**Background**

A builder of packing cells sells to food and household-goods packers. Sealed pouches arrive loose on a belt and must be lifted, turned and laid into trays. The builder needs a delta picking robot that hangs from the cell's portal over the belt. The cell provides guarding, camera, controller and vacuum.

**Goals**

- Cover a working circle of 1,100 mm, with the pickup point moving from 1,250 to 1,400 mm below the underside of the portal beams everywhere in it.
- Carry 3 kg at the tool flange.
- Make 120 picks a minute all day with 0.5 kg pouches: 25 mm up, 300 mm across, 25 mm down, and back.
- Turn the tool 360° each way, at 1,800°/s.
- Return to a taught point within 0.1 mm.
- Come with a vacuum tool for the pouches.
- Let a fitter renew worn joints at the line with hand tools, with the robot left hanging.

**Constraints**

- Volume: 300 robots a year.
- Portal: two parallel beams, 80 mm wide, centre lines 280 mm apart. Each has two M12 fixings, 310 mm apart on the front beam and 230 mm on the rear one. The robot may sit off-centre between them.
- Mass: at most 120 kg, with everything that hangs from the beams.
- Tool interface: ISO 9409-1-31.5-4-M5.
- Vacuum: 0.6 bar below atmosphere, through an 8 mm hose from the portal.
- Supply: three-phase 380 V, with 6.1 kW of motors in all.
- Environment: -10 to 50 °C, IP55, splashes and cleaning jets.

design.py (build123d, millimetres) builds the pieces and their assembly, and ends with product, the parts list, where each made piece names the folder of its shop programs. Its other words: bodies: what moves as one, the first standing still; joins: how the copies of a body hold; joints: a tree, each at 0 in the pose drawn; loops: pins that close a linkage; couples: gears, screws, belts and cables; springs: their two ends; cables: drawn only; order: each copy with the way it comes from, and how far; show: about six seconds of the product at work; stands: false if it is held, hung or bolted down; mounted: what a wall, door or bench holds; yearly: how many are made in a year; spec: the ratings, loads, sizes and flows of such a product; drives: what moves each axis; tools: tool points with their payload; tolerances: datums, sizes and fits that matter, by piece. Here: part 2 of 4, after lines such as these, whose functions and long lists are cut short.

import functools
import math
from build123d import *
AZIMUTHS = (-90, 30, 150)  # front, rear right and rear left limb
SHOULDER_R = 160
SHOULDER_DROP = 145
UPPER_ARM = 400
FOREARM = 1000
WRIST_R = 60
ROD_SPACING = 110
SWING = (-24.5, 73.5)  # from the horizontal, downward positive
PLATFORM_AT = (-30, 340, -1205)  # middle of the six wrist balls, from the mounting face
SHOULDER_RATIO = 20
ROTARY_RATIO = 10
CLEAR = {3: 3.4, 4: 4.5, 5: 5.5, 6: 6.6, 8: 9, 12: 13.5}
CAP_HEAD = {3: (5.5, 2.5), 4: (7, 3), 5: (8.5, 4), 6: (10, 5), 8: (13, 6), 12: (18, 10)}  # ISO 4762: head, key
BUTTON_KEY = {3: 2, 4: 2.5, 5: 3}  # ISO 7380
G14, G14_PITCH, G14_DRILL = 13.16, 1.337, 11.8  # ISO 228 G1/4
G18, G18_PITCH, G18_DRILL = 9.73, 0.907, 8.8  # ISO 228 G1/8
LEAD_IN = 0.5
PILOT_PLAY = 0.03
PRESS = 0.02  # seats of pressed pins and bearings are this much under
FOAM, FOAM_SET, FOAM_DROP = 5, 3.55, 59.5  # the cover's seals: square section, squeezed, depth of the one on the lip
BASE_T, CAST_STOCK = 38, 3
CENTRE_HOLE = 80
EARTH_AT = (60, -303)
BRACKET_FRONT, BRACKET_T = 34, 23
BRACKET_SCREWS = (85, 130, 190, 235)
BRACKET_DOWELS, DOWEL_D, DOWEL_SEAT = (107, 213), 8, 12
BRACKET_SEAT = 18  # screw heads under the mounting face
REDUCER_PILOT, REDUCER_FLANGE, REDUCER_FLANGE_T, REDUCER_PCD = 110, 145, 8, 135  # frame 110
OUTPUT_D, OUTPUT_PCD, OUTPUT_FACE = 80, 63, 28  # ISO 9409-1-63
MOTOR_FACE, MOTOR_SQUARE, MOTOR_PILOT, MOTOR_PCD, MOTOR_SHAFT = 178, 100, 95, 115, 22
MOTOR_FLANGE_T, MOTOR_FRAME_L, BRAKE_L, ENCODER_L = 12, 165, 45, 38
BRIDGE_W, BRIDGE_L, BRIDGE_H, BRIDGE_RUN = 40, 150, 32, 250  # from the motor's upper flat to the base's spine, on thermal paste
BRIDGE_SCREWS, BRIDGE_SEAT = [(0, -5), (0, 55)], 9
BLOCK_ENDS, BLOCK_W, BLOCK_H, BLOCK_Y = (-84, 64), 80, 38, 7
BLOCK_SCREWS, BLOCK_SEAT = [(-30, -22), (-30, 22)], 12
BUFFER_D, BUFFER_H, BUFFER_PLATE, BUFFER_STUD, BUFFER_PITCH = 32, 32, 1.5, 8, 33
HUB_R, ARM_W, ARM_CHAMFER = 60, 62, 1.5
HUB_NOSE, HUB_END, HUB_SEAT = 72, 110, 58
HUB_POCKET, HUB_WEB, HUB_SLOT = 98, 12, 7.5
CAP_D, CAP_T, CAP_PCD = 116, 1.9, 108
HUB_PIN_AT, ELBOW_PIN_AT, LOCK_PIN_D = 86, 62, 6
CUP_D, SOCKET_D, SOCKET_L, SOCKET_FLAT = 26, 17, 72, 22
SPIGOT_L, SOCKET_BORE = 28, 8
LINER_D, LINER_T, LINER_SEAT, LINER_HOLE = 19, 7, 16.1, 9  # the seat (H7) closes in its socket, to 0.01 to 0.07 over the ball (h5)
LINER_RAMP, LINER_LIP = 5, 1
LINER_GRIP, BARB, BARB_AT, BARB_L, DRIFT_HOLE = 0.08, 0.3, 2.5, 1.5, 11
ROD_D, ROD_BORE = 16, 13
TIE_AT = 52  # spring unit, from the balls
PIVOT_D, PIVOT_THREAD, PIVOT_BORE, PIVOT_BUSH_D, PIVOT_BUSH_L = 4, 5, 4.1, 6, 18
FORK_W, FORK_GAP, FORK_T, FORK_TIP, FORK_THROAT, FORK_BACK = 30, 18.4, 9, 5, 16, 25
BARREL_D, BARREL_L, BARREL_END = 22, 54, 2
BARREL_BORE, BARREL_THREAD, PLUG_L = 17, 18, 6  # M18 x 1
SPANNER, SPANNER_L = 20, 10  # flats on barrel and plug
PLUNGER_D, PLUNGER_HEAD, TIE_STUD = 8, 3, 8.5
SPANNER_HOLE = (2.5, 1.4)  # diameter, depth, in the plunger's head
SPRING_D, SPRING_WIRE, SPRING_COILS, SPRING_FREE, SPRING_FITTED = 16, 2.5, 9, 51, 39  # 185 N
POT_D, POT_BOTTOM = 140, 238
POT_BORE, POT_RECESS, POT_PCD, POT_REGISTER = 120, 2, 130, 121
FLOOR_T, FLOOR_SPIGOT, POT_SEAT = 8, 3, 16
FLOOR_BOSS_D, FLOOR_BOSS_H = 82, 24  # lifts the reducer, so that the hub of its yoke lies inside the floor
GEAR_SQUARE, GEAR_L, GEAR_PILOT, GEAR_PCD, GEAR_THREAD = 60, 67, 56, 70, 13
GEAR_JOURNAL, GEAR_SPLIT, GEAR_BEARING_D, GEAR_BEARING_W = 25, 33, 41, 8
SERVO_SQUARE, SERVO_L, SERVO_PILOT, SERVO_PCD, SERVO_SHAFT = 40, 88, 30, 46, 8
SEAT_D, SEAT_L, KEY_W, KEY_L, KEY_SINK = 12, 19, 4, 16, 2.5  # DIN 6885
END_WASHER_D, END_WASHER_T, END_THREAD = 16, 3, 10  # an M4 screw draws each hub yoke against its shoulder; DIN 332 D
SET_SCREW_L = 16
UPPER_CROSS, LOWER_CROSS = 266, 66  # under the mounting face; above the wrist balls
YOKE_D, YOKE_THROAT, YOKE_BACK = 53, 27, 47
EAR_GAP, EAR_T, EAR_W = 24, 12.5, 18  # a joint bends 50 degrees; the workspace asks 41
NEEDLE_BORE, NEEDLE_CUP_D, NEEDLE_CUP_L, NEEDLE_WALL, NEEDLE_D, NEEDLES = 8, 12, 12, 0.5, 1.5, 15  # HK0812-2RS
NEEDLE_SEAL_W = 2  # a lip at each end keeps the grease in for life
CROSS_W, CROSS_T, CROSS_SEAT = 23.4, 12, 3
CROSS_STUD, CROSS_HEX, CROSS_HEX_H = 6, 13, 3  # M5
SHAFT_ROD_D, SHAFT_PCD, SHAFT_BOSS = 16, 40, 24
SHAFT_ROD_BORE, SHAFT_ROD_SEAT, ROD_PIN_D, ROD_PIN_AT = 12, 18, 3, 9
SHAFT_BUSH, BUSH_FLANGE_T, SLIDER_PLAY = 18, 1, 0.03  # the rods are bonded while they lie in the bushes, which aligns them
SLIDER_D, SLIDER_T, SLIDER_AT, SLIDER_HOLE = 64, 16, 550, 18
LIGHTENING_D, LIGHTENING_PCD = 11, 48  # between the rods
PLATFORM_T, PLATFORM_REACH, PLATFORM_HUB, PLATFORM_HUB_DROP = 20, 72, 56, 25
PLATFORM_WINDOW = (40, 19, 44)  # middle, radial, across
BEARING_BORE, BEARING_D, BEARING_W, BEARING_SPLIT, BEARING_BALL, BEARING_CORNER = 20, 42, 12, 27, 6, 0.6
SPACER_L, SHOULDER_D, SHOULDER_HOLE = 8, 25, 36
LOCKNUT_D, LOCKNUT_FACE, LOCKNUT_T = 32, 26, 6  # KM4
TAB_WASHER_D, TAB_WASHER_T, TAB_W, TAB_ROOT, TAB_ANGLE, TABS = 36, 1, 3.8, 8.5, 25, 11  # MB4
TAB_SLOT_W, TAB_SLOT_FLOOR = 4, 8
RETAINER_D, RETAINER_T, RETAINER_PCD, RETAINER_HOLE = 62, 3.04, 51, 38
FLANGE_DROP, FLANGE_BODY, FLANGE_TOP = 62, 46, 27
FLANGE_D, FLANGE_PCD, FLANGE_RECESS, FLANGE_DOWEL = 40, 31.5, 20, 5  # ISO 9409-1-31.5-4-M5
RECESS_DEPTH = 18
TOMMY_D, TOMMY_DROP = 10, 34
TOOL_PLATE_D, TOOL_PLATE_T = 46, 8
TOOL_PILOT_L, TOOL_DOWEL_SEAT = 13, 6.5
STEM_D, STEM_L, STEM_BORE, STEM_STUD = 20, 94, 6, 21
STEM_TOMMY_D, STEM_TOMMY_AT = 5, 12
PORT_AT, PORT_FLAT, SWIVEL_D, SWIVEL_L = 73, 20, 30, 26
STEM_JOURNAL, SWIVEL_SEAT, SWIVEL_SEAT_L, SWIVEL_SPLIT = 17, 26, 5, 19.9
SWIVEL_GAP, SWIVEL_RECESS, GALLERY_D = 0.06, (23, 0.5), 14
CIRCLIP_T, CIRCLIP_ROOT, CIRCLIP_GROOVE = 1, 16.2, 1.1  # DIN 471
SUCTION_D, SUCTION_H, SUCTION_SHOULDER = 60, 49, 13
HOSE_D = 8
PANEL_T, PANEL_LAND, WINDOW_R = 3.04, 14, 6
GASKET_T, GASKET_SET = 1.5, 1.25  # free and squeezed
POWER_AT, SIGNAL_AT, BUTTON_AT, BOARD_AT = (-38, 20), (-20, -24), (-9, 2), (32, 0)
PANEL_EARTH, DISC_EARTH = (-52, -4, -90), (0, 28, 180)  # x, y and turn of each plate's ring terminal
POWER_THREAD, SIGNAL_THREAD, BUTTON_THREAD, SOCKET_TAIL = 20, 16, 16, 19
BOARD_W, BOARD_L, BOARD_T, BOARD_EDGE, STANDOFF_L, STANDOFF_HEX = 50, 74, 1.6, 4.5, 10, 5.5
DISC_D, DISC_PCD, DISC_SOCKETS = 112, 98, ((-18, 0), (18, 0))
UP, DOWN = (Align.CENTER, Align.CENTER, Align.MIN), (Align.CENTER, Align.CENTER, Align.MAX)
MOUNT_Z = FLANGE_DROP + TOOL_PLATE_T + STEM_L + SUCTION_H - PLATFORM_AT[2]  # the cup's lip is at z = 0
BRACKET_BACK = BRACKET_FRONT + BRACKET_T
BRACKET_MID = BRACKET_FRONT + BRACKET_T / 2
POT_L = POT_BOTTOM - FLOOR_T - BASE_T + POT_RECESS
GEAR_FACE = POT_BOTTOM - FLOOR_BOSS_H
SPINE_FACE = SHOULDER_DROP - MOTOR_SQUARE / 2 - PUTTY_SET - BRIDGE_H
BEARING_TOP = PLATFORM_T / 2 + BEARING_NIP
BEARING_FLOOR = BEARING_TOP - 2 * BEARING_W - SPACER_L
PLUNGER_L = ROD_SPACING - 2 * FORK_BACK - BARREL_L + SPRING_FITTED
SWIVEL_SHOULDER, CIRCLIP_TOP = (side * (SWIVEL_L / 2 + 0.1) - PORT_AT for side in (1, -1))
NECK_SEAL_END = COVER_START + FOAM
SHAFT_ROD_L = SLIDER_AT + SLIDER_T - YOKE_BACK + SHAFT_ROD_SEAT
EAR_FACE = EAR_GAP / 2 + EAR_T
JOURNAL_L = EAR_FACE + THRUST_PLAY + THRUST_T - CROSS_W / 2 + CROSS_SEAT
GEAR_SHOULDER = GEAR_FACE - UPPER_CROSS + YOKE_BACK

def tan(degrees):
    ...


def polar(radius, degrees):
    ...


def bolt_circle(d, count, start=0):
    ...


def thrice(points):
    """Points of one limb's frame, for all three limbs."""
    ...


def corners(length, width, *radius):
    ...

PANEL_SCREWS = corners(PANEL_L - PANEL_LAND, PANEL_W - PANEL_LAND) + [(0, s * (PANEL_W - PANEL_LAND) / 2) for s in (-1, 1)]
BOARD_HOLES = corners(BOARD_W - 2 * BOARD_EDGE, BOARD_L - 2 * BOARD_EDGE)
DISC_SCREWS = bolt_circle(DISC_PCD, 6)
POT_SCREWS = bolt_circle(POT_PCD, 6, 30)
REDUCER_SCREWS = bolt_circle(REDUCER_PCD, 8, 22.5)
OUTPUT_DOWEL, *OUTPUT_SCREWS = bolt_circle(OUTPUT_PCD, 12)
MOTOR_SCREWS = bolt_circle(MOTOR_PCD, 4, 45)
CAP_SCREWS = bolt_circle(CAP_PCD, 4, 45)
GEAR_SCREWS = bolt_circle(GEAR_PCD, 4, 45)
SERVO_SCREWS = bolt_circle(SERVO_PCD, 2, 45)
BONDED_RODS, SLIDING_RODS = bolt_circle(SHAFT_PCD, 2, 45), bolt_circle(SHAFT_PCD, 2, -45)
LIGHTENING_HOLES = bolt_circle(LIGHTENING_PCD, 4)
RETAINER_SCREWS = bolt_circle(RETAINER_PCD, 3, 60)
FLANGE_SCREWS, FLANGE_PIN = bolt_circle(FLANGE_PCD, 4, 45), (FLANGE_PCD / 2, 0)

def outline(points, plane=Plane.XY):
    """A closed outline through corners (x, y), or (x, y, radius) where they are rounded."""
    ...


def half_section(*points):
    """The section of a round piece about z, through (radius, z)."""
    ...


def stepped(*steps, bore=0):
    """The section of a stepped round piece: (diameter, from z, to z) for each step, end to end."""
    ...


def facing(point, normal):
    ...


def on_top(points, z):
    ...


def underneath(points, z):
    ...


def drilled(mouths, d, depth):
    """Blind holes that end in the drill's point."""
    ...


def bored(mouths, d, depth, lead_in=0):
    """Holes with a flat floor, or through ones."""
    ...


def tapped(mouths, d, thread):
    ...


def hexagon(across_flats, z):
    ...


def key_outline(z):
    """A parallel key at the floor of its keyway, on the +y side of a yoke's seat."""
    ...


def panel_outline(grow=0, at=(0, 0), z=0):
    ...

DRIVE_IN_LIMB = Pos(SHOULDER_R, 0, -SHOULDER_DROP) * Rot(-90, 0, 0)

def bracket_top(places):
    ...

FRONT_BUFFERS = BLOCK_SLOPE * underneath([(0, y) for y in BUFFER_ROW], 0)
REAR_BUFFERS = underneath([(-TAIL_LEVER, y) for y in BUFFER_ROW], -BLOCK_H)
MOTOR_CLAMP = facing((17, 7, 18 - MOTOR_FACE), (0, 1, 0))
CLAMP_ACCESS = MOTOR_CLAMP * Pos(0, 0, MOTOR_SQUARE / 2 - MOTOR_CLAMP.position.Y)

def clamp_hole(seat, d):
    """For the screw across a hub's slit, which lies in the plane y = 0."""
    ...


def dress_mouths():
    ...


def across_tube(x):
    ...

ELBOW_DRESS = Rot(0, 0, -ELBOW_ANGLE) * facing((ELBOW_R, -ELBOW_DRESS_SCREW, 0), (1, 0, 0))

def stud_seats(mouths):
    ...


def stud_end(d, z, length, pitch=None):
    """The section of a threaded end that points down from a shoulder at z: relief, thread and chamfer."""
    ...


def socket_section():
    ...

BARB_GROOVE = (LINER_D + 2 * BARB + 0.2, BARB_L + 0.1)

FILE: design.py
def make_ball_socket():
    """The ball lies at the origin and comes from -y."""
    with BuildPart() as socket:
        revolve(socket_section(), Axis.Z)
        with Locations((0, -LINER_LIP, -SOCKET_FLAT)):
            Box(2 * CUP_D, CUP_D, 2 * CUP_D, align=(Align.CENTER, Align.MAX, Align.MIN), mode=Mode.SUBTRACT)
        mouth = [facing((0, 0, 0), (0, -1, 0))]
        bored([mouth[0] * Pos(0, 0, LINER_LIP)], LINER_D, LINER_LIP + LINER_T)
        bored([mouth[0] * Pos(0, 0, 0.1 - BARB_AT)], *BARB_GROOVE)
        bored(mouth, DRIFT_HOLE, CUP_D)  # a worn liner is driven out through it
        bored([facing((SOCKET_D, 0, -TIE_AT), (1, 0, 0))], PIVOT_BUSH_D, 2 * SOCKET_D)
        drilled(underneath([(0, 0)], -SOCKET_L - SPIGOT_L), SOCKET_BORE, SPIGOT_L)
    return socket.part


def liner_rim():
    """From the mouth over the barb to the lead-in."""
    rim = (LINER_D + LINER_GRIP) / 2
    return [(rim, -LINER_LIP), (rim, BARB_AT), (rim + BARB, BARB_AT), (rim + BARB, BARB_AT + BARB_L / 3), (rim, BARB_AT + BARB_L), (rim, LINER_T - LEAD_IN), (rim - LEAD_IN, LINER_T)]


RAMP_END = polar(LINER_SEAT / 2, LINER_RAMP)
RAMP_MOUTH = (RAMP_END[0] + (RAMP_END[1] + LINER_LIP) * tan(LINER_RAMP), -LINER_LIP)


def make_socket_liner():
    with BuildPart() as liner:
        revolve(half_section(RAMP_END, RAMP_MOUTH, *liner_rim(), (LINER_HOLE / 2, LINER_T), (LINER_HOLE / 2, RAMP_END[1])), Axis.Z)
        Sphere(LINER_SEAT / 2, mode=Mode.SUBTRACT)
    return liner.part


def make_pivot_bush():
    with BuildPart() as bush:
        Cylinder(PIVOT_BUSH_D / 2 + 0.025, PIVOT_BUSH_L)
        chamfer(bush.edges().sort_by(Axis.Z)[-1], 0.3)
        Hole(PIVOT_BORE / 2)
    return bush.part


def fork_outline():
    outer, inner = FORK_W / 2, FORK_GAP / 2
    half = [(inner, FORK_THROAT, 6), (inner, -FORK_TIP, 1), (outer, -FORK_TIP, 2), (outer, FORK_BACK, 10)]
    return outline(half + [(-x, z, radius) for x, z, radius in reversed(half)], Plane.XZ)


def make_spring_fork():
    with BuildPart() as fork:
        extrude(fork_outline(), FORK_T / 2, both=True)
        bored([facing((FORK_W / 2, 0, 0), (1, 0, 0))], PIVOT_D, FORK_W)
        bored([Pos(0, 0, FORK_BACK)], 5, FORK_BACK - FORK_THROAT)
    return fork.part


def spanner_flats(top, length):
    with Locations((-SPANNER, 0, top), (SPANNER, 0, top)):
        Box(SPANNER, BARREL_D, length, align=DOWN, mode=Mode.SUBTRACT)


def make_spring_barrel():
    with BuildPart() as barrel:
        Cylinder(BARREL_D / 2, BARREL_L, align=UP)
        chamfer(barrel.edges().sort_by(Axis.Z)[-1], 1)
        bored(underneath([(0, 0)], 0), BARREL_BORE, BARREL_L - BARREL_END)
        bored(underneath([(0, 0)], 0), BARREL_THREAD, PLUG_L + 1.5)
        Hole(PLUNGER_D / 2 + 0.05)
        spanner_flats(BARREL_L, SPANNER_L)
    return barrel.part


def make_barrel_plug():
    """Closes the barrel at z = 0; its stud goes into the fork."""
    thread = [(r, -z) for r, z in reversed(stud_end(BARREL_THREAD, 0, PLUG_L, 1))]
    with BuildPart() as plug:
        revolve(half_section(*thread, (BARREL_D / 2, 0), (BARREL_D / 2, 1 - BARREL_END), (BARREL_D / 2 - 1, -BARREL_END), *stud_end(5, -BARREL_END, TIE_STUD)), Axis.Z)
        spanner_flats(0, BARREL_END)
    return plug.part


def make_forearm_spring():
    return make_ring(SPRING_D - 2 * SPRING_WIRE, SPRING_D, SPRING_FITTED)


def make_spring_plunger():
    """The spring bears under the head at z = 0."""
    head = BARREL_BORE / 2 - 0.15
    with BuildPart() as plunger:
        revolve(half_section((0, PLUNGER_HEAD), (head, PLUNGER_HEAD), (head, 0), (PLUNGER_D / 2, 0, 0.5), (PLUNGER_D / 2, -PLUNGER_L), *stud_end(5, -PLUNGER_L, TIE_STUD)), Axis.Z)
        drilled(on_top(bolt_circle(10, 2), PLUNGER_HEAD), *SPANNER_HOLE)  # for a pin spanner
    return plunger.part


# ---------------------------------------------------------------- axis 4
def make_rotary_housing():
    with BuildPart() as housing:
        revolve(stepped((POT_D, 0, POT_L), bore=POT_BORE), Axis.Z)
        chamfer(housing.edges().filter_by(GeomType.CIRCLE).group_by(SortBy.RADIUS)[-1], LEAD_IN)
        bored(underneath([(0, 0)], 0), POT_REGISTER, FLOOR_SPIGOT + 1)
        tapped(on_top(POT_SCREWS, POT_L) + underneath(POT_SCREWS, 0), 4, 11.5)
    return housing.part


def make_rotary_floor():
    top, spigot = FLOOR_T + FLOOR_SPIGOT, POT_REGISTER / 2 - 0.04
    with BuildPart() as floor:
        revolve(half_section((0, 0), (POT_D / 2 - 1, 0), (POT_D / 2, 1), (POT_D / 2, FLOOR_T), (spigot, FLOOR_T), (spigot, top - LEAD_IN), (spigot - LEAD_IN, top),
                             (FLOOR_BOSS_D / 2, top), (FLOOR_BOSS_D / 2, FLOOR_BOSS_H), (0, FLOOR_BOSS_H)), Axis.Z)
        bored([Pos(0, 0, FLOOR_BOSS_H)], GEAR_PILOT, FLOOR_BOSS_H, LEAD_IN)
        bored(on_top(POT_SCREWS, FLOOR_T), CLEAR[4], FLOOR_T)
        bored(on_top(GEAR_SCREWS, FLOOR_BOSS_H), CLEAR[5], FLOOR_BOSS_H)
    return floor.part


# The bought drive of axis 4
SERVO_CLAMP = facing((8, 3.5, GEAR_L - 11), (0, 1, 0))


def make_rotary_reducer():
    with BuildPart() as housing:
        Cylinder(GEAR_SQUARE / 2 - 1, GEAR_L, align=UP)
        for z, height in ((0, 16), (GEAR_L - 20, 20)):
            extrude(outline(corners(GEAR_SQUARE, GEAR_SQUARE, 4), Plane.XY.offset(z)), height)
        Cylinder((GEAR_PILOT - PILOT_PLAY) / 2, 4, align=DOWN)
        rooms = (GEAR_JOURNAL + 0.1, -4, -1), (37, -1, 0), (GEAR_BEARING_D, 0, GEAR_BEARING_W), (37, GEAR_BEARING_W, 30), (26.1, 30, GEAR_L - 3), (SERVO_PILOT, GEAR_L - 3, GEAR_L)
        revolve(stepped(*rooms), Axis.Z, mode=Mode.SUBTRACT)
        bored(underneath(GEAR_SCREWS, 0), 5, GEAR_THREAD)
        bored(on_top(SERVO_SCREWS, GEAR_L), 4, 10)
        bored([SERVO_CLAMP * Pos(0, 0, GEAR_SQUARE / 2)], 6, GEAR_SQUARE / 2)  # for the key of the clamp screw
    return housing.part


GEAR_END = underneath([(0, 0)], GEAR_SHOULDER - SEAT_L)


def make_rotary_output():
    with BuildPart() as shaft:
        revolve(stepped((SEAT_D - 0.02, GEAR_SHOULDER - SEAT_L, GEAR_SHOULDER), (GEAR_JOURNAL, GEAR_SHOULDER, GEAR_BEARING_W), (30, GEAR_BEARING_W, 9), (36, 9, 29.9)), Axis.Z)
        chamfer(shaft.edges().sort_by(Axis.Z)[0], LEAD_IN)
        extrude(key_outline(GEAR_SHOULDER - SEAT_L / 2), KEY_W, mode=Mode.SUBTRACT)
        bored(GEAR_END, 4, END_THREAD)
        bored([Pos(0, 0, 30)], 8.2, 10.5)  # the sun reaches into the carrier
    return shaft.part


def make_rotary_input():
    with BuildPart() as sun:
        revolve(stepped((8, 20, 38), (26, 38, GEAR_L - 4)), Axis.Z)
        clamp_hole(SERVO_CLAMP, 3)
        bored([Pos(0, 0, GEAR_L)], SERVO_SHAFT, 26)
        with Locations((SERVO_SHAFT, 0, GEAR_L)):
            Box(2 * SERVO_SHAFT, 1, 18, align=DOWN, mode=Mode.SUBTRACT)  # slit of the clamp hub
    return sun.part


def make_rotary_motor():
    with BuildPart() as motor:
        extrude(outline(corners(SERVO_SQUARE, SERVO_SQUARE, 2)), 5)
        with BuildSketch():
            Rectangle(SERVO_SQUARE, SERVO_SQUARE)
            chamfer(vertices(), 13)
        extrude(amount=SERVO_L)
        revolve(stepped((SERVO_PILOT - PILOT_PLAY, -2.5, 0)), Axis.Z)
        revolve(stepped((SERVO_SHAFT + 0.1, -2.5, 12), (20, 12, 56), (SERVO_SHAFT + 0.1, 56, 76)), Axis.Z, mode=Mode.SUBTRACT)
        bored(on_top(SERVO_SCREWS, 5), CLEAR[4], 5)
    return motor.part


def make_rotary_rotor():
    with BuildPart() as rotor:
        revolve(stepped((SERVO_SHAFT, -25, 12.1), (19, 12.1, 55.9), (SERVO_SHAFT, 55.9, 75)), Axis.Z)
    return rotor.part


EAR_MOUTHS = [facing((side * EAR_FACE, 0, 0), (side, 0, 0)) for side in (-1, 1)]


def ear_outline():
    with BuildSketch(Plane.YZ) as sketch:
        Circle(EAR_W / 2)
        Rectangle(EAR_W, YOKE_THROAT, align=(Align.CENTER, Align.MAX))
    return sketch.sketch


def ears():
    """The two ears of a yoke: the cross lies at the origin and turns about x."""
    extrude(ear_outline(), EAR_FACE, both=True)
    Box(EAR_GAP, 2 * EAR_W, 3 * YOKE_THROAT, mode=Mode.SUBTRACT)
    bored(EAR_MOUTHS, NEEDLE_CUP_D - PRESS, EAR_T, LEAD_IN)


SET_SCREW_DROP = YOKE_BACK - SEAT_L / 2
SET_SCREW_MOUTH = facing((0, YOKE_D / 2, -SET_SCREW_DROP), (0, 1, 0))  # over the key
KEYWAY_TO = SEAT_D / 2 + 1.8


def make_hub_yoke():
    with BuildPart() as yoke:
        ears()
        revolve(stepped((YOKE_D, -YOKE_BACK, -YOKE_THROAT), bore=SEAT_D), Axis.Z)
        with Locations((0, 0, -YOKE_BACK)):
            Box(KEY_W, KEYWAY_TO, YOKE_BACK, align=(Align.CENTER, Align.MIN, Align.MIN), mode=Mode.SUBTRACT)
        bored([SET_SCREW_MOUTH], 5, YOKE_D / 2)
    return yoke.part


def rod_pin_mouths(z):
    return [facing((*point, z), (*point, 0)) for point in bolt_circle(SLIDER_D, 2, 45)]


YOKE_PINS, SLIDER_PINS = rod_pin_mouths(SHAFT_ROD_SEAT - YOKE_BACK - ROD_PIN_AT), rod_pin_mouths(ROD_PIN_AT - SLIDER_T)


def make_shaft_rod():
    # Bought plain; its cross holes are drilled through yoke and slider block once they are bonded
    with BuildPart() as rod:
        revolve(stepped((SHAFT_ROD_D, 0, SHAFT_ROD_L), bore=SHAFT_ROD_BORE), Axis.Z)
        bored([rod_pin_mouths(z)[0] for z in (ROD_PIN_AT, SHAFT_ROD_L - ROD_PIN_AT)], ROD_PIN_D + 0.1, SLIDER_D)
    return rod.part


def shaft_yoke_outline():
    angle = math.degrees(math.acos((YOKE_D - SHAFT_BOSS) / SHAFT_PCD))
    (x0, y0), (x1, y1) = polar(YOKE_D / 2, angle), polar(SHAFT_BOSS / 2, angle)
    with BuildSketch(Plane.XY.offset(-YOKE_BACK)) as sketch:
        Circle(YOKE_D / 2)
        with PolarLocations(0, 2, 45):
            Polygon((x0, -y0), (SHAFT_PCD / 2 + x1, -y1), (SHAFT_PCD / 2 + x1, y1), (x0, y0), align=None)
        with Locations(*BONDED_RODS):
            Circle(SHAFT_BOSS / 2)
    return sketch.sketch


def make_shaft_yoke():
    """Its rods lie at 45 degrees to the ears, so that two like halves interleave with their ears in phase."""
    with BuildPart() as yoke:
        ears()
        extrude(shaft_yoke_outline(), YOKE_BACK - YOKE_THROAT)
        bored(underneath(BONDED_RODS, -YOKE_BACK), SHAFT_ROD_D + 0.1, SHAFT_ROD_SEAT, LEAD_IN)
        bored([Pos(0, 0, -YOKE_THROAT)], SLIDER_HOLE, YOKE_BACK)
        bored(YOKE_PINS, ROD_PIN_D + 0.1, SLIDER_D / 2)
    return yoke.part


CROSS_MOUTHS = [facing((*point, 0), (*point, 0)) for point in bolt_circle(CROSS_W, 4)]


def make_joint_cross():
    with BuildPart() as cross:
        extrude(outline(corners(CROSS_W, CROSS_W, 3)), CROSS_T / 2, both=True)
        bored(CROSS_MOUTHS[:2], 5, CROSS_W)
        bored(CROSS_MOUTHS, NEEDLE_BORE, CROSS_SEAT)
    return cross.part


def make_cross_pin():
    """The needles' inner race. Its journal enters the cross and is screwed down on its end face, at z = 0."""
    r = NEEDLE_BORE / 2
    with BuildPart() as pin:
        revolve(half_section((0, JOURNAL_L), (r, JOURNAL_L, 0.5), (r, 0.3), (r - 0.3, 0), *stud_end(5, 0, CROSS_STUD)), Axis.Z)
        extrude(hexagon(CROSS_HEX, JOURNAL_L), CROSS_HEX_H)
    return pin.part


def make_slider_block():
    with BuildPart() as block:
        Cylinder(SLIDER_D / 2, SLIDER_T, align=DOWN)
        chamfer(block.edges().filter_by(GeomType.CIRCLE), LEAD_IN)
        bored(on_top(BONDED_RODS, 0), SHAFT_ROD_D + 0.1, SLIDER_T, LEAD_IN)
        bored(on_top(SLIDING_RODS, 0), SHAFT_BUSH, SLIDER_T)
        Hole(SLIDER_HOLE / 2)
        bored(on_top(LIGHTENING_HOLES, 0), LIGHTENING_D, SLIDER_T)
        bored(SLIDER_PINS, ROD_PIN_D + 0.1, SLIDER_D / 2)
    return block.part


# ---------------------------------------------------------------- platform and tool
def platform_outline():
    return outline(thrice([(PLATFORM_REACH, -ARM_W / 2, 2), (PLATFORM_REACH, ARM_W / 2, 2), (ARM_W / 2 * tan(30), ARM_W / 2, 10)]))


def platform_windows():
    middle, radial, across = PLATFORM_WINDOW
    with BuildSketch() as sketch:
        with PolarLocations(middle, 3):
            RectangleRounded(radial, across, 6)
    return sketch.sketch


def platform_stud_mouths():
    return [Rot(0, 0, turn) * facing((WRIST_R, side * ARM_W / 2, 0), (0, side, 0)) for turn in (0, 120, 240) for side in (-1, 1)]


def make_platform():
    top = PLATFORM_T / 2
    with BuildPart() as platform:
        extrude(platform_outline(), top, both=True)
        chamfer(platform.edges().group_by(Axis.Z)[-1], ARM_CHAMFER)
        Cylinder(PLATFORM_HUB / 2, PLATFORM_HUB_DROP, align=DOWN)
        extrude(platform_windows(), top, both=True, mode=Mode.SUBTRACT)
        bored([Pos(0, 0, top)], BEARING_D, top - BEARING_FLOOR, LEAD_IN)
        Hole(SHOULDER_HOLE / 2)
        tapped(on_top(RETAINER_SCREWS, top), 4, 10)
        stud_seats(platform_stud_mouths())
    return platform.part


def make_bearing_retainer():
    with BuildPart() as retainer:
        revolve(stepped((RETAINER_D, 0, RETAINER_T), bore=RETAINER_HOLE), Axis.Z)
        bored(on_top(RETAINER_SCREWS, RETAINER_T), CLEAR[4], RETAINER_T)
    return retainer.part


SPINDLE_SHOULDER = LOWER_CROSS - YOKE_BACK


def spindle_section():
    seat, journal, top, face = SEAT_D / 2 - 0.01, BEARING_BORE / 2, SPINDLE_SHOULDER + SEAT_L, -FLANGE_DROP
    return half_section(
        (0, top), (seat - LEAD_IN, top), (seat, top - LEAD_IN), (seat, SPINDLE_SHOULDER),
        (journal - 0.7, SPINDLE_SHOULDER), (journal, SPINDLE_SHOULDER - 0.7), (journal, BEARING_FLOOR, BEARING_CORNER),  # M20 x 1, then the bearings' seat
        (SHOULDER_D / 2, BEARING_FLOOR), (SHOULDER_D / 2, -FLANGE_TOP, 2), (FLANGE_BODY / 2 - 1, -FLANGE_TOP), (FLANGE_BODY / 2, -FLANGE_TOP - 1),
        (FLANGE_BODY / 2, face + 9), (FLANGE_D / 2, face + 6), (FLANGE_D / 2, face + LEAD_IN), (FLANGE_D / 2 - LEAD_IN, face), (0, face))


def tab_slot():
    """For the tab washer: it runs out through the thread's end."""
    with BuildSketch(Plane((0, TAB_SLOT_FLOOR, (BEARING_TOP + SPINDLE_SHOULDER) / 2), x_dir=(0, 0, 1), z_dir=(0, 1, 0))) as sketch:
        SlotCenterToCenter(SPINDLE_SHOULDER - BEARING_TOP + 1, TAB_SLOT_W)
    return sketch.sketch


def make_tool_flange():
    with BuildPart() as spindle:
        revolve(spindle_section(), Axis.Z)
        extrude(key_outline(SPINDLE_SHOULDER + SEAT_L / 2), KEY_W, mode=Mode.SUBTRACT)
        extrude(tab_slot(), TAB_SLOT_W, mode=Mode.SUBTRACT)
        tapped([Pos(0, 0, SPINDLE_SHOULDER + SEAT_L)], 4, END_THREAD)
        bored(underneath([(0, 0)], -FLANGE_DROP), FLANGE_RECESS, RECESS_DEPTH, LEAD_IN)
        tapped(underneath(FLANGE_SCREWS, -FLANGE_DROP), 5, 10)
        drilled(underneath([FLANGE_PIN], -FLANGE_DROP), FLANGE_DOWEL, 6)
        drilled([facing((0, -FLANGE_BODY / 2, -TOMMY_DROP), (0, -1, 0))], TOMMY_D, 8)  # zero mark and hold for the locknut
    return spindle.part


def make_outer_spacer():
    with BuildPart() as spacer:
        revolve(stepped((BEARING_D - 0.2, 0, SPACER_L), bore=SHOULDER_HOLE), Axis.Z)
    return spacer.part


def make_inner_spacer():
    with BuildPart() as spacer:
        revolve(stepped((SHOULDER_D, 0, SPACER_L), bore=BEARING_BORE + 0.1), Axis.Z)
    return spacer.part


def make_tool_plate():
    with BuildPart() as plate:
        revolve(stepped((TOOL_PLATE_D, -TOOL_PLATE_T, 0), (FLANGE_RECESS - PILOT_PLAY, 0, TOOL_PILOT_L)), Axis.Z)
        chamfer(plate.edges().sort_by(Axis.Z)[-1], LEAD_IN)
        Hole(6)  # M12
        bored(on_top(FLANGE_SCREWS, 0), CLEAR[5], TOOL_PLATE_T)
        bored(on_top([FLANGE_PIN], 0), FLANGE_DOWEL + 0.2, TOOL_DOWEL_SEAT)  # blind, to keep the dowel in
    return plate.part


STEM_GROOVES = [(GALLERY_D, STEM_BORE / 2 - PORT_AT, STEM_BORE), (CIRCLIP_ROOT, CIRCLIP_TOP, CIRCLIP_GROOVE)]  # root, upper edge, width
STEM_PORT, STEM_TOMMY = facing((STEM_D / 2, 0, -PORT_AT), (1, 0, 0)), facing((STEM_D / 2, 0, -STEM_TOMMY_AT), (1, 0, 0))
SLEEVE_PORT = facing((PORT_FLAT, 0, 0), (1, 0, 0))


def stem_section():
    stud, r = [(r, -z) for r, z in reversed(stud_end(12, 0, STEM_STUD))], STEM_JOURNAL / 2
    grooves = [point for d, z, width in STEM_GROOVES for point in ((r, z), (d / 2, z), (d / 2, z - width), (r, z - width))]
    return half_section(*stud, (STEM_D / 2, 0), (STEM_D / 2, SWIVEL_SHOULDER), (r, SWIVEL_SHOULDER), *grooves, (r, LEAD_IN - STEM_L), (r - LEAD_IN, -STEM_L), (0, -STEM_L))


def make_vacuum_stem():
    with BuildPart() as stem:
        revolve(stem_section(), Axis.Z)
        foot = underneath([(0, 0)], -STEM_L)
        drilled(foot, STEM_BORE, STEM_L - PORT_AT + 5)
        bored(foot, G14_DRILL, 14)
        bored(foot, G14, 11.6)
        bored([STEM_PORT], STEM_BORE - 0.5, STEM_D / 2)
        bored([STEM_TOMMY], STEM_TOMMY_D, STEM_D)
    return stem.part


def sleeve_outline():
    with BuildSketch() as sketch:
        Circle(SWIVEL_D / 2)
        add(outline([(0, -SWIVEL_D / 2), (PORT_FLAT, -SWIVEL_D / 2, 3), (PORT_FLAT, SWIVEL_D / 2, 3), (0, SWIVEL_D / 2)]))
    return sketch.sketch


def make_swivel_sleeve():
    with BuildPart() as sleeve:
        extrude(sleeve_outline(), SWIVEL_L / 2, both=True)
        Hole((STEM_JOURNAL + SWIVEL_GAP) / 2)
        ends = [Pos(0, 0, SWIVEL_L / 2), *underneath([(0, 0)], -SWIVEL_L / 2)]
        bored(ends, SWIVEL_SEAT - PRESS, SWIVEL_SEAT_L, LEAD_IN)
        bored(ends, SWIVEL_RECESS[0], SWIVEL_SEAT_L + SWIVEL_RECESS[1])  # clear of the inner rings
        bored([SLEEVE_PORT], STEM_BORE, PORT_FLAT)
        bored([SLEEVE_PORT], G18_DRILL, 9.5)
        bored([SLEEVE_PORT], G18, 8)
    return sleeve.part


def make_suction_cup():
    rim, waist, nipple, wall, land = SUCTION_D / 2, 24, 6, 2, 6
    fold = (SUCTION_H - SUCTION_SHOULDER - land) / 2
    crests = [-SUCTION_SHOULDER - k * fold for k in range(2)]
    folds = [point for z in crests for point in ((rim, z - land), (waist, z - (land + fold) / 2), (rim, z - fold))] + [(rim, -SUCTION_H)]
    shoulder = [(rim - wall, crests[0] - wall), (nipple, crests[0] - wall), (nipple, -6), (nipple + wall, -6), (nipple + wall, crests[0]), (rim, crests[0], wall)]
    with BuildPart() as cup:
        revolve(half_section(*shoulder, *folds, *[(r - wall, z) for r, z in reversed(folds)]), Axis.Z)
    return cup.part


def make_cup_fitting():
    with BuildPart() as fitting:
        revolve(stepped((G14, 9.5, 0), (12, 0, -15)), Axis.Z)
        extrude(hexagon(17, 0), -6)
        Hole(STEM_BORE / 2)
    return fitting.part


def make_hose_fitting():
    with BuildPart() as fitting:
        revolve(stepped((G18, -6, 0), (13.8, 0, 18.5), (10, 18.5, 19.5), (13, 19.5, 21)), Axis.Z)
        extrude(hexagon(14, 0), 5)
        Hole(STEM_BORE / 2)
        bored([Pos(0, 0, 21)], HOSE_D + 0.2, 18.5)
    return fitting.part


def make_hose_tie():
    """Round the rod at the origin and the hose on its +y side."""
    with BuildPart() as tie:
        with BuildSketch():
            for grow, mode in ((1.2, Mode.ADD), (0, Mode.SUBTRACT)):
                Circle(ROD_D / 2 + grow, mode=mode)
                with Locations((0, (ROD_D + HOSE_D) / 2 + 0.2)):
                    Circle(HOSE_D / 2 + grow, mode=mode)
                    Rectangle(HOSE_D - 1 + 2 * grow, HOSE_D, align=(Align.CENTER, Align.MAX), mode=mode)
            with Locations((0, -ROD_D / 2 - 3)):
                Rectangle(6, 5)
        extrude(amount=2.4, both=True)
    return tie.part

# ---------------------------------------------------------------- connector plates
def make_connector_plate():
    with BuildPart() as plate:
        extrude(panel_outline(), PANEL_T)
        bored(on_top([*PANEL_SCREWS, PANEL_EARTH[:2]], PANEL_T), CLEAR[4], PANEL_T)
        for at, thread in ((POWER_AT, POWER_THREAD), (SIGNAL_AT, SIGNAL_THREAD), (BUTTON_AT, BUTTON_THREAD)):
            bored(on_top([at], PANEL_T), thread + 0.3, PANEL_T)
        bored([Pos(BOARD_AT) * mouth for mouth in on_top(BOARD_HOLES, PANEL_T)], CLEAR[3], PANEL_T)
    return plate.part


def make_connector_gasket():
    with BuildPart() as gasket:
        extrude(panel_outline(), GASKET_T)
        extrude(panel_outline(-PANEL_LAND), GASKET_T, mode=Mode.SUBTRACT)
        bored(on_top(PANEL_SCREWS, GASKET_T), CLEAR[4], GASKET_T)
    return gasket.part


def make_centre_plate():
    with BuildPart() as plate:
        Cylinder(DISC_D / 2, PANEL_T, align=UP)
        bored(on_top([*DISC_SCREWS, DISC_EARTH[:2]], PANEL_T), CLEAR[4], PANEL_T)
        for at, thread in zip(DISC_SOCKETS, (POWER_THREAD, SIGNAL_THREAD)):
            bored(on_top([at], PANEL_T), thread + 0.3, PANEL_T)
    return plate.part


def make_centre_gasket():
    with BuildPart() as gasket:
        revolve(stepped((DISC_D, 0, GASKET_T), bore=CENTRE_HOLE + 4), Axis.Z)
        bored(on_top(DISC_SCREWS, GASKET_T), CLEAR[4], GASKET_T)
    return gasket.part


def make_brake_board():
    with BuildPart() as board:
        Box(BOARD_W, BOARD_L, BOARD_T, align=UP)
        bored(on_top(BOARD_HOLES, BOARD_T), 3.2, BOARD_T)
    return board.part


def make_panel_socket(thread, flange, nose, height):
    """A keyed round socket; its flange seats on the plate at z = 0."""
    with BuildPart() as socket:
        revolve(stepped((thread - 4, -SOCKET_TAIL, -15), (thread, -15, 0), (flange, 0, 3), (nose, 3, height)), Axis.Z)
        bored([Pos(0, 0, height)], nose - 4, 9)
        with Locations((0, nose / 2 - 2, height)):
            Box(1.5, 2, 9, align=DOWN)  # key
        with Locations(*on_top(bolt_circle(nose / 2.2, 8, 22.5), height - 9)):
            Cylinder(nose / 30, 7, align=UP)  # contacts
    return socket.part


def make_panel_nut(thread, across_flats):
    with BuildPart() as nut:
        extrude(hexagon(across_flats, 0), -3)
        Hole(thread / 2)
    return nut.part


def make_release_switch():
    with BuildPart() as switch:
        revolve(stepped((14, -26, -15), (BUTTON_THREAD, -15, 0), (18, 0, 2)), Axis.Z)
        chamfer(switch.edges().sort_by(Axis.Z)[-1], 0.8)
        with Locations((-4, 0, -26), (4, 0, -26)):
            Box(0.5, 2.8, 7, align=DOWN)  # solder tabs
        bored([Pos(0, 0, 2)], 12.2, 5.1)
    return switch.part


def make_release_button():
    with BuildPart() as button:
        revolve(stepped((12, -0.5, 2.3)), Axis.Z)
        fillet(button.edges().sort_by(Axis.Z)[-1], 0.25)
    return button.part


def make_earth_terminal():
    with BuildPart() as terminal:
        Cylinder(4, 0.8, align=UP)
        Box(4, 10, 0.8, align=(Align.CENTER, Align.MAX, Align.MIN))
        with Locations(facing((0, -7, 2.6), (0, -1, 0))):
            Cylinder(2.5, 10, align=UP)
        Hole(2.15)
    return terminal.part


# ---------------------------------------------------------------- standard parts
def make_cap_screw(d, length):
    head, key = CAP_HEAD[d]
    with BuildPart() as screw:
        revolve(stepped((d, -length, 0), (head, 0, d)), Axis.Z)
        rims = screw.edges().filter_by(GeomType.CIRCLE).sort_by(Axis.Z)
        chamfer([rims[0], rims[-1]], 0.09 * d)
        extrude(hexagon(key, d), -0.55 * d, mode=Mode.SUBTRACT)
    return screw.part


def make_button_screw(d, length):
    with BuildPart() as screw:
        with BuildSketch(Plane.XZ):
            with BuildLine():
                Polyline((0.39 * d, 0.55 * d), (0, 0.55 * d), (0, -length), (0.4 * d, -length), (d / 2, 0.1 * d - length), (d / 2, 0), (0.95 * d, 0), (0.95 * d, 0.08 * d))
                RadiusArc((0.39 * d, 0.55 * d), (0.95 * d, 0.08 * d), 1.1 * d)
            make_face()
        revolve(axis=Axis.Z)
        extrude(hexagon(BUTTON_KEY[d], 0.55 * d), -0.35 * d, mode=Mode.SUBTRACT)
    return screw.part


def make_countersunk_screw(d, length):
    with BuildPart() as screw:
        revolve(half_section((0, 0), (1.12 * d, 0), (d / 2, -0.62 * d), (d / 2, 0.1 * d - length), (0.4 * d, -length), (0, -length)), Axis.Z)
        extrude(hexagon(BUTTON_KEY[d], 0), -0.45 * d, mode=Mode.SUBTRACT)
    return screw.part


def make_end_washer():
    with BuildPart() as washer:
        Cylinder(END_WASHER_D / 2, END_WASHER_T, align=DOWN)
        CounterSinkHole(CLEAR[4] / 2, 4.48, counter_sink_angle=90)  # ISO 10642 M4
    return washer.part


def make_shoulder_screw():
    with BuildPart() as screw:
        revolve(stepped((7, 3, 0), (PIVOT_D - PILOT_PLAY, 0, -FORK_W), (3, -FORK_W, -FORK_W - PIVOT_THREAD)), Axis.Z)
        extrude(hexagon(2, 3), -2, mode=Mode.SUBTRACT)
    return screw.part


def make_nut(d, across_flats, height, collar=0):
    with BuildPart() as nut:
        extrude(hexagon(across_flats, 0), height)
        Cylinder(0.46 * across_flats, height + collar, align=UP)
        Hole(d / 2)
    return nut.part


def make_set_screw(d, length):
    with BuildPart() as screw:
        Cylinder(d / 2, length, align=DOWN)
        chamfer(screw.edges().sort_by(Axis.Z)[0], 0.12 * d)
        extrude(hexagon(d / 2, 0), -d / 2, mode=Mode.SUBTRACT)
    return screw.part


def make_screw_plug():
    with BuildPart() as plug:
        revolve(stepped((12, -12, 0), (17, 0, 3)), Axis.Z)
        extrude(hexagon(6, 3), -7, mode=Mode.SUBTRACT)
    return plug.part


def make_standoff():
    with BuildPart() as standoff:
        Cylinder(0.59 * STANDOFF_HEX, STANDOFF_L, align=UP)
        chamfer(standoff.edges().filter_by(GeomType.CIRCLE), 0.08 * STANDOFF_HEX)
        extrude(hexagon(STANDOFF_HEX, 0).rotate(Axis.Z, 30), STANDOFF_L, mode=Mode.INTERSECT)
        Hole(1.5)  # M3
    return standoff.part


def make_needle_cup():
    with BuildPart() as cup:
        Cylinder(NEEDLE_CUP_D / 2, NEEDLE_CUP_L)
        fillet(cup.edges().filter_by(GeomType.CIRCLE), 0.8 * NEEDLE_WALL)
        Cylinder(NEEDLE_CUP_D / 2 - NEEDLE_WALL, NEEDLE_CUP_L - 2 * NEEDLE_WALL, mode=Mode.SUBTRACT)
        Hole(NEEDLE_BORE / 2 + 0.2 * NEEDLE_D)
    return cup.part


def make_needle_cage():
    middle, length = (NEEDLE_BORE + NEEDLE_D) / 2, NEEDLE_CUP_L - 2 * (NEEDLE_WALL + NEEDLE_SEAL_W) - 0.2
    with BuildPart() as cage:
        Cylinder(middle + 0.25 * NEEDLE_D, length)
        Hole(middle - 0.2 * NEEDLE_D)
        with PolarLocations(middle, NEEDLES):
            Cylinder(NEEDLE_D / 2 - 0.01, length - 1)
    return cage.part


def make_needle_seal():
    """Lies inside the cup's +z end; the pin spreads its lip."""
    rim, lip, end = NEEDLE_CUP_D / 2 - NEEDLE_WALL, NEEDLE_BORE / 2 - 0.3, NEEDLE_CUP_L / 2 - NEEDLE_WALL
    with BuildPart() as seal:
        revolve(half_section((rim, end), (lip + 0.6, end), (lip, end - 0.4), (lip, end - 0.8), (lip + 1, end - NEEDLE_SEAL_W), (rim, end - NEEDLE_SEAL_W)), Axis.Z)
    return seal.part


def make_inner_ring():
    with BuildPart() as ring:
        revolve(stepped((BEARING_SPLIT, 0, BEARING_W), bore=BEARING_BORE), Axis.Z)
        chamfer(ring.edges().filter_by(GeomType.CIRCLE).group_by(SortBy.RADIUS)[0], BEARING_CORNER)
        with Locations((0, 0, BEARING_W / 2)):
            Torus((BEARING_BORE + BEARING_D) / 4, BEARING_BALL / 2 + 0.04, mode=Mode.SUBTRACT)  # raceway
    return ring.part


def make_outer_ring():
    with BuildPart() as ring:
        revolve(stepped((BEARING_D, 0, BEARING_W), bore=BEARING_SPLIT + 0.1), Axis.Z)
        with Locations((0, 0, BEARING_W / 2)):
            Torus((BEARING_BORE + BEARING_D) / 4, BEARING_BALL / 2)
    return ring.part


def make_circlip():
    with BuildPart() as clip:
        with BuildSketch():
            with Locations((0, 0.5)):
                Circle(CIRCLIP_ROOT / 2 + 1.9)
            Rectangle(11.6, CIRCLIP_ROOT, align=(Align.CENTER, Align.MAX))
            Circle(CIRCLIP_ROOT / 2 + 3.9, mode=Mode.INTERSECT)
            Circle(CIRCLIP_ROOT / 2, mode=Mode.SUBTRACT)
            Rectangle(3.6, CIRCLIP_ROOT, align=(Align.CENTER, Align.MAX), mode=Mode.SUBTRACT)
            with Locations((-3.8, -9.7), (3.8, -9.7)):
                Circle(1, mode=Mode.SUBTRACT)
        extrude(amount=CIRCLIP_T)
    return clip.part


def make_pin(d, length):
    with BuildPart() as pin:
        Cylinder(d / 2, length, align=UP)
        chamfer(pin.edges().filter_by(GeomType.CIRCLE), min(d, length) / 10)
    return pin.part


def make_ring(bore, d, length):
    """A tube, a washer, a bearing's ring or a coil spring's room."""
    with BuildPart() as ring:
        revolve(stepped((d, 0, length), bore=bore), Axis.Z)
    return ring.part


def make_flanged_bush(bore, d, length, flange):
    with BuildPart() as bush:
        revolve(stepped((d, -length, 0), (flange, 0, BUSH_FLANGE_T), bore=bore + SLIDER_PLAY), Axis.Z)
    return bush.part


def make_shaft_seal():
    lip, rim = OUTPUT_D / 2 - 0.1, REDUCER_PILOT / 2
    with BuildPart() as seal:
        revolve(half_section((rim, 0), (rim, -10), (rim - 3, -10), (rim - 3, -3), (lip + 4, -3), (lip + 4, -9), (lip + 1, -9), (lip, -7), (lip + 2, -3), (lip + 1, 0)), Axis.Z)
    return seal.part


def make_buffer_stud():
    with BuildPart() as stud:
        revolve(stepped((6, -BUFFER_STUD, 0), (BUFFER_D, 0, BUFFER_PLATE)), Axis.Z)
    return stud.part


def make_stop_buffer():
    with BuildPart() as buffer:
        Cylinder(BUFFER_D / 2, BUFFER_H - BUFFER_PLATE, align=UP)
        fillet(buffer.edges().sort_by(Axis.Z)[-1], 3)
    return buffer.part


def make_parallel_key():
    with BuildPart() as key:
        extrude(key_outline(0), KEY_W)
    return key.part


def make_locknut():
    bore, rim = BEARING_BORE / 2, LOCKNUT_D / 2
    with BuildPart() as nut:
        revolve(half_section((bore, 0), (LOCKNUT_FACE / 2, 0), (rim, 1.5), (rim, LOCKNUT_T), (bore, LOCKNUT_T)), Axis.Z)
        with PolarLocations(rim, 4):
            Box(4, 4, LOCKNUT_T, align=UP, mode=Mode.SUBTRACT)
    return nut.part


def make_tab_washer():
    """Its inner tab lies in the spindle's slot. The outer one on +y is bent up into a slot of the nut, once that is tight."""
    root, tip, upright = LOCKNUT_FACE / 2, TAB_WASHER_D / 2, LOCKNUT_D / 2 - 1.9
    rise, across = (tip - root) * tan(TAB_ANGLE), Plane.YZ.offset(-TAB_W / 2)
    foot = [(root, TAB_WASHER_T), (root - 1, TAB_WASHER_T), (root - 1, 0)]
    with BuildPart() as washer:
        revolve(stepped((LOCKNUT_FACE, 0, TAB_WASHER_T), bore=BEARING_BORE + 0.1), Axis.Z)
        with Locations((0, TAB_ROOT, 0)):
            Box(TAB_W, root - TAB_ROOT - 1, TAB_WASHER_T, align=(Align.CENTER, Align.MIN, Align.MIN))
        for k in range(1, TABS):
            extrude(outline([*foot, (root, 0), (tip, rise), (tip, rise + TAB_WASHER_T)], across).rotate(Axis.Z, 360 * k / TABS), TAB_W)
        extrude(outline([*foot, (upright + TAB_WASHER_T, 0, 1.4), (upright + TAB_WASHER_T, 5), (upright, 5), (upright, TAB_WASHER_T, 0.4)], across), TAB_W)
    return washer.part


# ---------------------------------------------------------------- pose
HEAD = Pos(0, 0, MOUNT_Z)
PLATFORM = HEAD * Pos(PLATFORM_AT)
LIMBS = [HEAD * Rot(0, 0, azimuth) for azimuth in AZIMUTHS]
OVER = Rot(180, 0, 0)
SIDES = {"left": -1, "right": 1}


def at(place, *point):
    return (place * Pos(*point)).position


def along(place, *way):
    return at(place, *way) - place.position


def shoulder_angle(azimuth, platform_at=PLATFORM_AT):
    wrist = at(Rot(0, 0, -azimuth), *platform_at) + Vector(WRIST_R - SHOULDER_R, 0, SHOULDER_DROP)
    reach = math.hypot(wrist.X, wrist.Z)
    return math.degrees(math.atan2(-wrist.Z, wrist.X) - math.acos((UPPER_ARM**2 + wrist.length**2 - FOREARM**2) / (2 * UPPER_ARM * reach)))


ANGLES = [shoulder_angle(azimuth) for azimuth in AZIMUTHS]
ARMS = [limb * DRIVE_IN_LIMB * Rot(0, 0, angle) for limb, angle in zip(LIMBS, ANGLES)]


def balls(n, side):
    """The elbow ball and the wrist ball of one rod."""
    return at(ARMS[n - 1], UPPER_ARM, 0, side * ROD_SPACING / 2), at(PLATFORM * Rot(0, 0, AZIMUTHS[n - 1]), WRIST_R, side * ROD_SPACING / 2, 0)


def socket_place(n, side, end):
    """z points along the rod toward the ball, y away from the other rod."""
    ball, other = balls(n, side)[:: 1 - 2 * end]
    return Plane(ball, x_dir=along(LIMBS[n - 1], 0, side, 0).cross(ball - other), z_dir=ball - other).location


# ---------------------------------------------------------------- assembly, in its order
places, bodies, joins, joints, loops, couples, drives, springs, cables = {}, {"base": []}, [], [], [], [], [], [], []


def place(piece, body, location):
    places.setdefault(piece, []).append(location)
    bodies.setdefault(body, []).append(last(piece))
    return last(piece)


def last(piece):
    return f"{piece}-{len(places[piece])}"


def step(names, location, *moves):
    """One step: each move, from the place outward, is a distance along the place's z or a vector in its frame."""
    path = [along(location, *(m if isinstance(m, tuple) else (0, 0, m))) for m in moves]
    way = {"path": path} if len(path) > 1 else {"from": path[0].normalized(), "travel": path[0].length} if path else {}
    return [{"put": names, **way}]


def fit(piece, body, locations, *moves, join=None):
    """Places copies of a piece, joins them as (how, to what), and gives their steps."""
    steps = []
    for location in locations if isinstance(locations, list) else [locations]:
        steps += step([place(piece, body, location)], location, *moves)
        if join:
            joins.extend([last(piece), last(other), join[0]] for other in join[1:])
    if all("from" in s and s["from"] == steps[0]["from"] for s in steps):
        return [{**steps[0], "put": [s["put"][0] for s in steps]}]
    return steps


def screwed(washer, thickness, screw, seats, travel):
    return fit(washer, "base", seats, travel) + fit(screw, "base", [seat * Pos(0, 0, thickness) for seat in seats], travel)


def unit(parts, location, *moves):
    """The parts (piece, body, place in the unit) of a bought unit, which go in together."""
    return step([place(piece, body, location * inside) for piece, body, inside in parts], location, *moves)


def group(name, steps, location, *moves):
    return [{"group": name, "steps": steps}, *step(["@" + name], location, *moves)]


def joint(name, kind, on, moves, location, axis=(0, 0, 1), **more):
    joints.append({"name": name, "type": kind, "on": on, "moves": moves, "at": location.position, "axis": along(location, *axis), **more})


def cable(d, colour, location, *points, body="base"):
    """A lead through (point, direction) in the frame of a place."""
    cables.append({"d": d, "finish": colour + " plastic", "through": [[body, at(location, *p), along(location, *way)] for p, way in points]})


EARTH = Pos(*EARTH_AT, -BASE_T) * Rot(0, 180, 0)


def earth_point(n):
    return fit("Earth terminal", "base", LIMBS[n - 1] * EARTH, 60) + screwed("Earth washer", 0.5, "Earth screw", [LIMBS[n - 1] * EARTH * Pos(0, 0, 0.8)], 60)


def earth_seat(x, y, turn):
    return Pos(x, y) * Rot(0, 0, turn) * OVER


def plate_earth(plate, earth):
    """Bonds a plate and its sockets. The seats of all ring terminals are masked, and stay bare metal."""
    seat = plate * earth_seat(*earth)
    steps = fit("Earth screw", "base", seat * OVER * Pos(0, 0, PANEL_T), 20) + fit("Earth terminal", "base", seat, 20)
    return steps + screwed("Earth washer", 0.5, "Earth nut", [seat * Pos(0, 0, 0.8)], 20)


def stop_block(n):
    block = LIMBS[n - 1] * Pos(SHOULDER_R, BLOCK_Y, -BASE_T)
    steps = fit("Stop block", "base", block, -60) + fit("Stop block screw", "base", block * underneath(BLOCK_SCREWS, BLOCK_SEAT - BLOCK_H), 60)
    for seat in block * (FRONT_BUFFERS + REAR_BUFFERS):
        steps += unit([("Buffer stud", "base", Pos()), ("Stop buffer", "base", Pos(0, 0, BUFFER_PLATE))], seat, 30)
        joins.append([last("Stop buffer"), last("Buffer stud"), "glue"])  # comes bonded to its plate
    return steps


def heat_bridge(n):
    bridge = LIMBS[n - 1] * Pos(SHOULDER_R, -BRIDGE_RUN, -SPINE_FACE)
    steps = fit("Heat bridge", "base", bridge, -60) + fit("Bridge screw", "base", bridge * underneath(BRIDGE_SCREWS, BRIDGE_SEAT - BRIDGE_H), 60)
    return steps + fit("Thermal pad", "base", bridge * Pos(0, 0, -BRIDGE_H), -20, join=("glue", "Heat bridge"))


def upper_arm(n):
    arm, body = ARMS[n - 1], f"upper arm {n}"
    elbow = arm * Pos(UPPER_ARM, 0, 0)
    steps = fit("Arm hub", body, arm) + fit("Arm tube", body, arm * Pos(HUB_SEAT, 0, 0), (60, 0, 0), join=("glue", "Arm hub"))
    steps += fit("Elbow head", body, elbow, (50, 0, 0), join=("glue", "Arm tube"))
    for x, end in ((HUB_PIN_AT, "Arm hub"), (UPPER_ARM - ELBOW_PIN_AT, "Elbow head")):
        steps += fit("Lock pin", body, arm * across_tube(x)[0] * Pos(0, 0, 1 - ARM_W), 80, join=("glue", end))
    steps += fit("Ball stud", body, [elbow * turn * Pos(0, 0, ROD_SPACING / 2) for turn in (OVER, Pos())], 25)
    return steps + fit("Clip screw", body, [*arm * dress_mouths(), elbow * ELBOW_DRESS], 15)


POWER_PLUG = Plane((-MOTOR_SQUARE / 2, 0, -60), x_dir=(0, 0, -1), z_dir=(-1, 0, 0)).location
BRAKE_PLUG = Plane((0, -MOTOR_SQUARE / 2, -MOTOR_FRAME_L - 20), x_dir=(0, 0, -1), z_dir=(0, -1, 0)).location
ENCODER_PLUG = Plane((-MOTOR_SQUARE / 2, 0, -MOTOR_FRAME_L - BRAKE_L - 17), x_dir=(0, -1, 0), z_dir=(-1, 0, 0)).location
SERVO_PLUGS = [Plane((side * SERVO_SQUARE / 2, 0, z), x_dir=(0, 0, 1), z_dir=(side, 0, 0)).location for side, z in ((-1, 45), (1, 70))]


def shoulder(n):
    drive, arm, body, rotor = LIMBS[n - 1] * DRIVE_IN_LIMB, ARMS[n - 1], f"upper arm {n}", f"rotor {n}"
    motor = drive * Pos(0, 0, -MOTOR_FACE)
    steps = fit("Reducer bracket", "base", drive) + fit("Neck seal", "base", drive * Pos(0, 0, BRACKET_BACK - NECK_SEAL_END), 20, join=("glue", "Reducer bracket"))
    steps += unit([("Reducer housing", "base", Pos()), ("Reducer output", body, Rot(0, 0, ANGLES[n - 1])), ("Reducer input", rotor, Pos()), ("Clamp screw", rotor, MOTOR_CLAMP),
                   *[(ring, on, Pos(0, 0, z)) for z in (-57, -96) for ring, on in (("Reducer bearing outer ring", "base"), ("Reducer bearing inner ring", body))]], drive, -50)
    steps += fit("Reducer screw", "base", drive * underneath(REDUCER_SCREWS, -BRACKET_BACK - REDUCER_FLANGE_T), 30)
    steps += fit("Arm seal", "base", drive * Pos(0, 0, -BRACKET_FRONT - 1), 30, join=("press", "Reducer bracket"))
    steps += unit([("Motor housing", "base", Pos()), ("Motor stator", "base", Pos(0, 0, -138)), ("Motor rotor", rotor, Pos()),
                   ("Motor brake", "base", Pos(0, 0, -MOTOR_FRAME_L)), ("Motor encoder", "base", Pos(0, 0, -MOTOR_FRAME_L - BRAKE_L)),
                   ("Motor power plug", "base", POWER_PLUG), ("Motor signal plug", "base", BRAKE_PLUG), ("Motor signal plug", "base", ENCODER_PLUG),
                   *[(ring, on, Pos(0, 0, z)) for z in (-17.2, 0.2 - MOTOR_FRAME_L) for ring, on in (("Motor bearing outer ring", "base"), ("Motor bearing inner ring", rotor))]], motor, -70)
    joins.append([last("Reducer input"), last("Motor rotor"), "clamp"])  # its screw comes loose in the reducer and is tightened after the motor's
    steps += fit("Motor screw", "base", motor * underneath(MOTOR_SCREWS, -MOTOR_FLANGE_T), 35) + fit("Access plug", "base", drive * CLAMP_ACCESS, 60)
    steps += fit("Hub dowel", body, arm * Pos(*OUTPUT_DOWEL, -OUTPUT_FACE - 7), 20)
    steps += group(body, upper_arm(n), arm, 30)
    steps += fit("Hub screw", body, arm * on_top(OUTPUT_SCREWS, HUB_WEB - OUTPUT_FACE), 80)
    steps += fit("Hub cap", body, arm * Pos(0, 0, ARM_W / 2), 20) + fit("Hub cap screw", body, arm * on_top(CAP_SCREWS, ARM_W / 2 + CAP_T), 15)
    # The range is the controller's; the buffers begin 1 degree beyond it. The controller also keeps the platform inside the rated
    # workspace: outside it, arms near opposite ends skew the rods further than their sockets allow
    joint(f"shoulder {n}", "hinge", "base", body, drive, range=[end - ANGLES[n - 1] for end in SWING])
    joint(f"motor {n}", "hinge", "base", rotor, motor)
    couples.append({"follows": f"motor {n}", "drive": f"shoulder {n}", "ratio": SHOULDER_RATIO, "between": [last("Reducer input"), last("Reducer output")], "unit": True})
    drives.append({"joint": f"shoulder {n}", "by": [last("Motor stator"), last("Motor rotor")], "rated": 120, "peak": 360, "speed": 900, "brake": True})
    screws = LIMBS[n - 1] * on_top([(x, -BRACKET_MID) for x in BRACKET_SCREWS], -BRACKET_SEAT)
    dowels = fit("Bracket dowel", "base", [drive * mouth * Pos(0, 0, -DOWEL_SEAT) for mouth in bracket_top(BRACKET_DOWELS)], -50, join=("press", "Base"))
    seal = fit("Cover seal", "base", LIMBS[n - 1] * Pos(0, 0, -FOAM_DROP - FOAM / 2), -260, join=("glue", "Base"))
    return seal + dowels + group(f"shoulder {n}", steps, HEAD, -120) + fit("Bracket screw", "base", screws, 70)


def yoke_bearings(yoke, body, location):
    """Pressed in on the bench, with a block between the ears."""
    steps = fit(yoke, body, location)
    for mouth in location * EAR_MOUTHS:
        steps += unit([("Cross bearing cup", body, Pos()), ("Cross bearing needles", body, Pos()), *[("Cross bearing seal", body, end) for end in (Pos(), OVER)]], mouth * Pos(0, 0, -EAR_T / 2), 15)
        joins.append([last("Cross bearing cup"), last(yoke), "press"])
    return steps


def hub_yoke(body, cross):
    """Key, yoke, end screw and set screw on the seat under a cross."""
    steps = fit("Yoke key", body, cross * Pos(0, 0, -SET_SCREW_DROP), (0, 12, 0)) + group(f"yoke of {body}", yoke_bearings("Hub yoke", body, cross), cross, 40)
    for piece in ("Yoke end washer", "Yoke end screw"):
        steps += fit(piece, body, cross * Pos(0, 0, END_WASHER_T - YOKE_THROAT), 50)
    return steps + fit("Yoke set screw", body, cross * SET_SCREW_MOUTH * Pos(0, 0, SET_SCREW_L + (SEAT_D - YOKE_D) / 2 - KEY_SINK + KEY_W), 25)


TOP_CROSS, BOTTOM_CROSS = HEAD * Pos(0, 0, -UPPER_CROSS) * OVER, PLATFORM * Pos(0, 0, LOWER_CROSS)


def rotary_drive():
    floor, gear = (LIMBS[0] * Pos(0, 0, -depth) for depth in (POT_BOTTOM, GEAR_FACE))
    servo = gear * Pos(0, 0, GEAR_L)
    steps = unit([("Rotary reducer", "base", Pos()), ("Rotary output", "rotary output", Rot(0, 0, 180 - AZIMUTHS[0])), ("Rotary input", "rotor 4", Pos()), ("Rotary clamp screw", "rotor 4", SERVO_CLAMP),
                  ("Rotary bearing outer ring", "base", Pos()), ("Rotary bearing inner ring", "rotary output", Pos())], gear)
    steps += hub_yoke("rotary output", TOP_CROSS) + fit("Rotary floor", "base", floor, -80) + fit("Rotary reducer screw", "base", floor * underneath(GEAR_SCREWS, 0), 45)
    steps += unit([("Rotary motor", "base", Pos()), ("Rotary rotor", "rotor 4", Pos()), *[("Rotary motor plug", "base", plug) for plug in SERVO_PLUGS]], servo, 40)
    joins.append([last("Rotary input"), last("Rotary rotor"), "clamp"])  # tightened after the motor's screws
    steps += fit("Rotary motor screw", "base", servo * on_top(SERVO_SCREWS, 5), 20)
    steps += fit("Rotary housing", "base", floor * Pos(0, 0, FLOOR_T), 200) + fit("Floor screw", "base", floor * underneath(POT_SCREWS, 0), 25)
    joint("axis 4", "hinge", "base", "rotary output", gear, range=[-360, 360])  # the controller's limit: the axis has no stop
    joint("motor 4", "hinge", "base", "rotor 4", servo)
    couples.append({"follows": "motor 4", "drive": "axis 4", "ratio": ROTARY_RATIO, "between": [last("Rotary input"), last("Rotary output")], "unit": True})
    drives.append({"joint": "axis 4", "by": [last("Rotary motor"), last("Rotary rotor")], "rated": 3, "peak": 9, "speed": 1800})
    return group("rotary drive", steps, HEAD, -60) + fit("Housing screw", "base", LIMBS[0] * on_top(POT_SCREWS, -POT_SEAT), 60)


def sockets(plate, power, signal):
    steps = []
    for kind, point in (("Power socket", power), ("Encoder socket", signal)):
        steps += fit(kind, "base", plate * Pos(*point, PANEL_T), 30) + fit(kind + " nut", "base", plate * Pos(point), -30)
    return steps
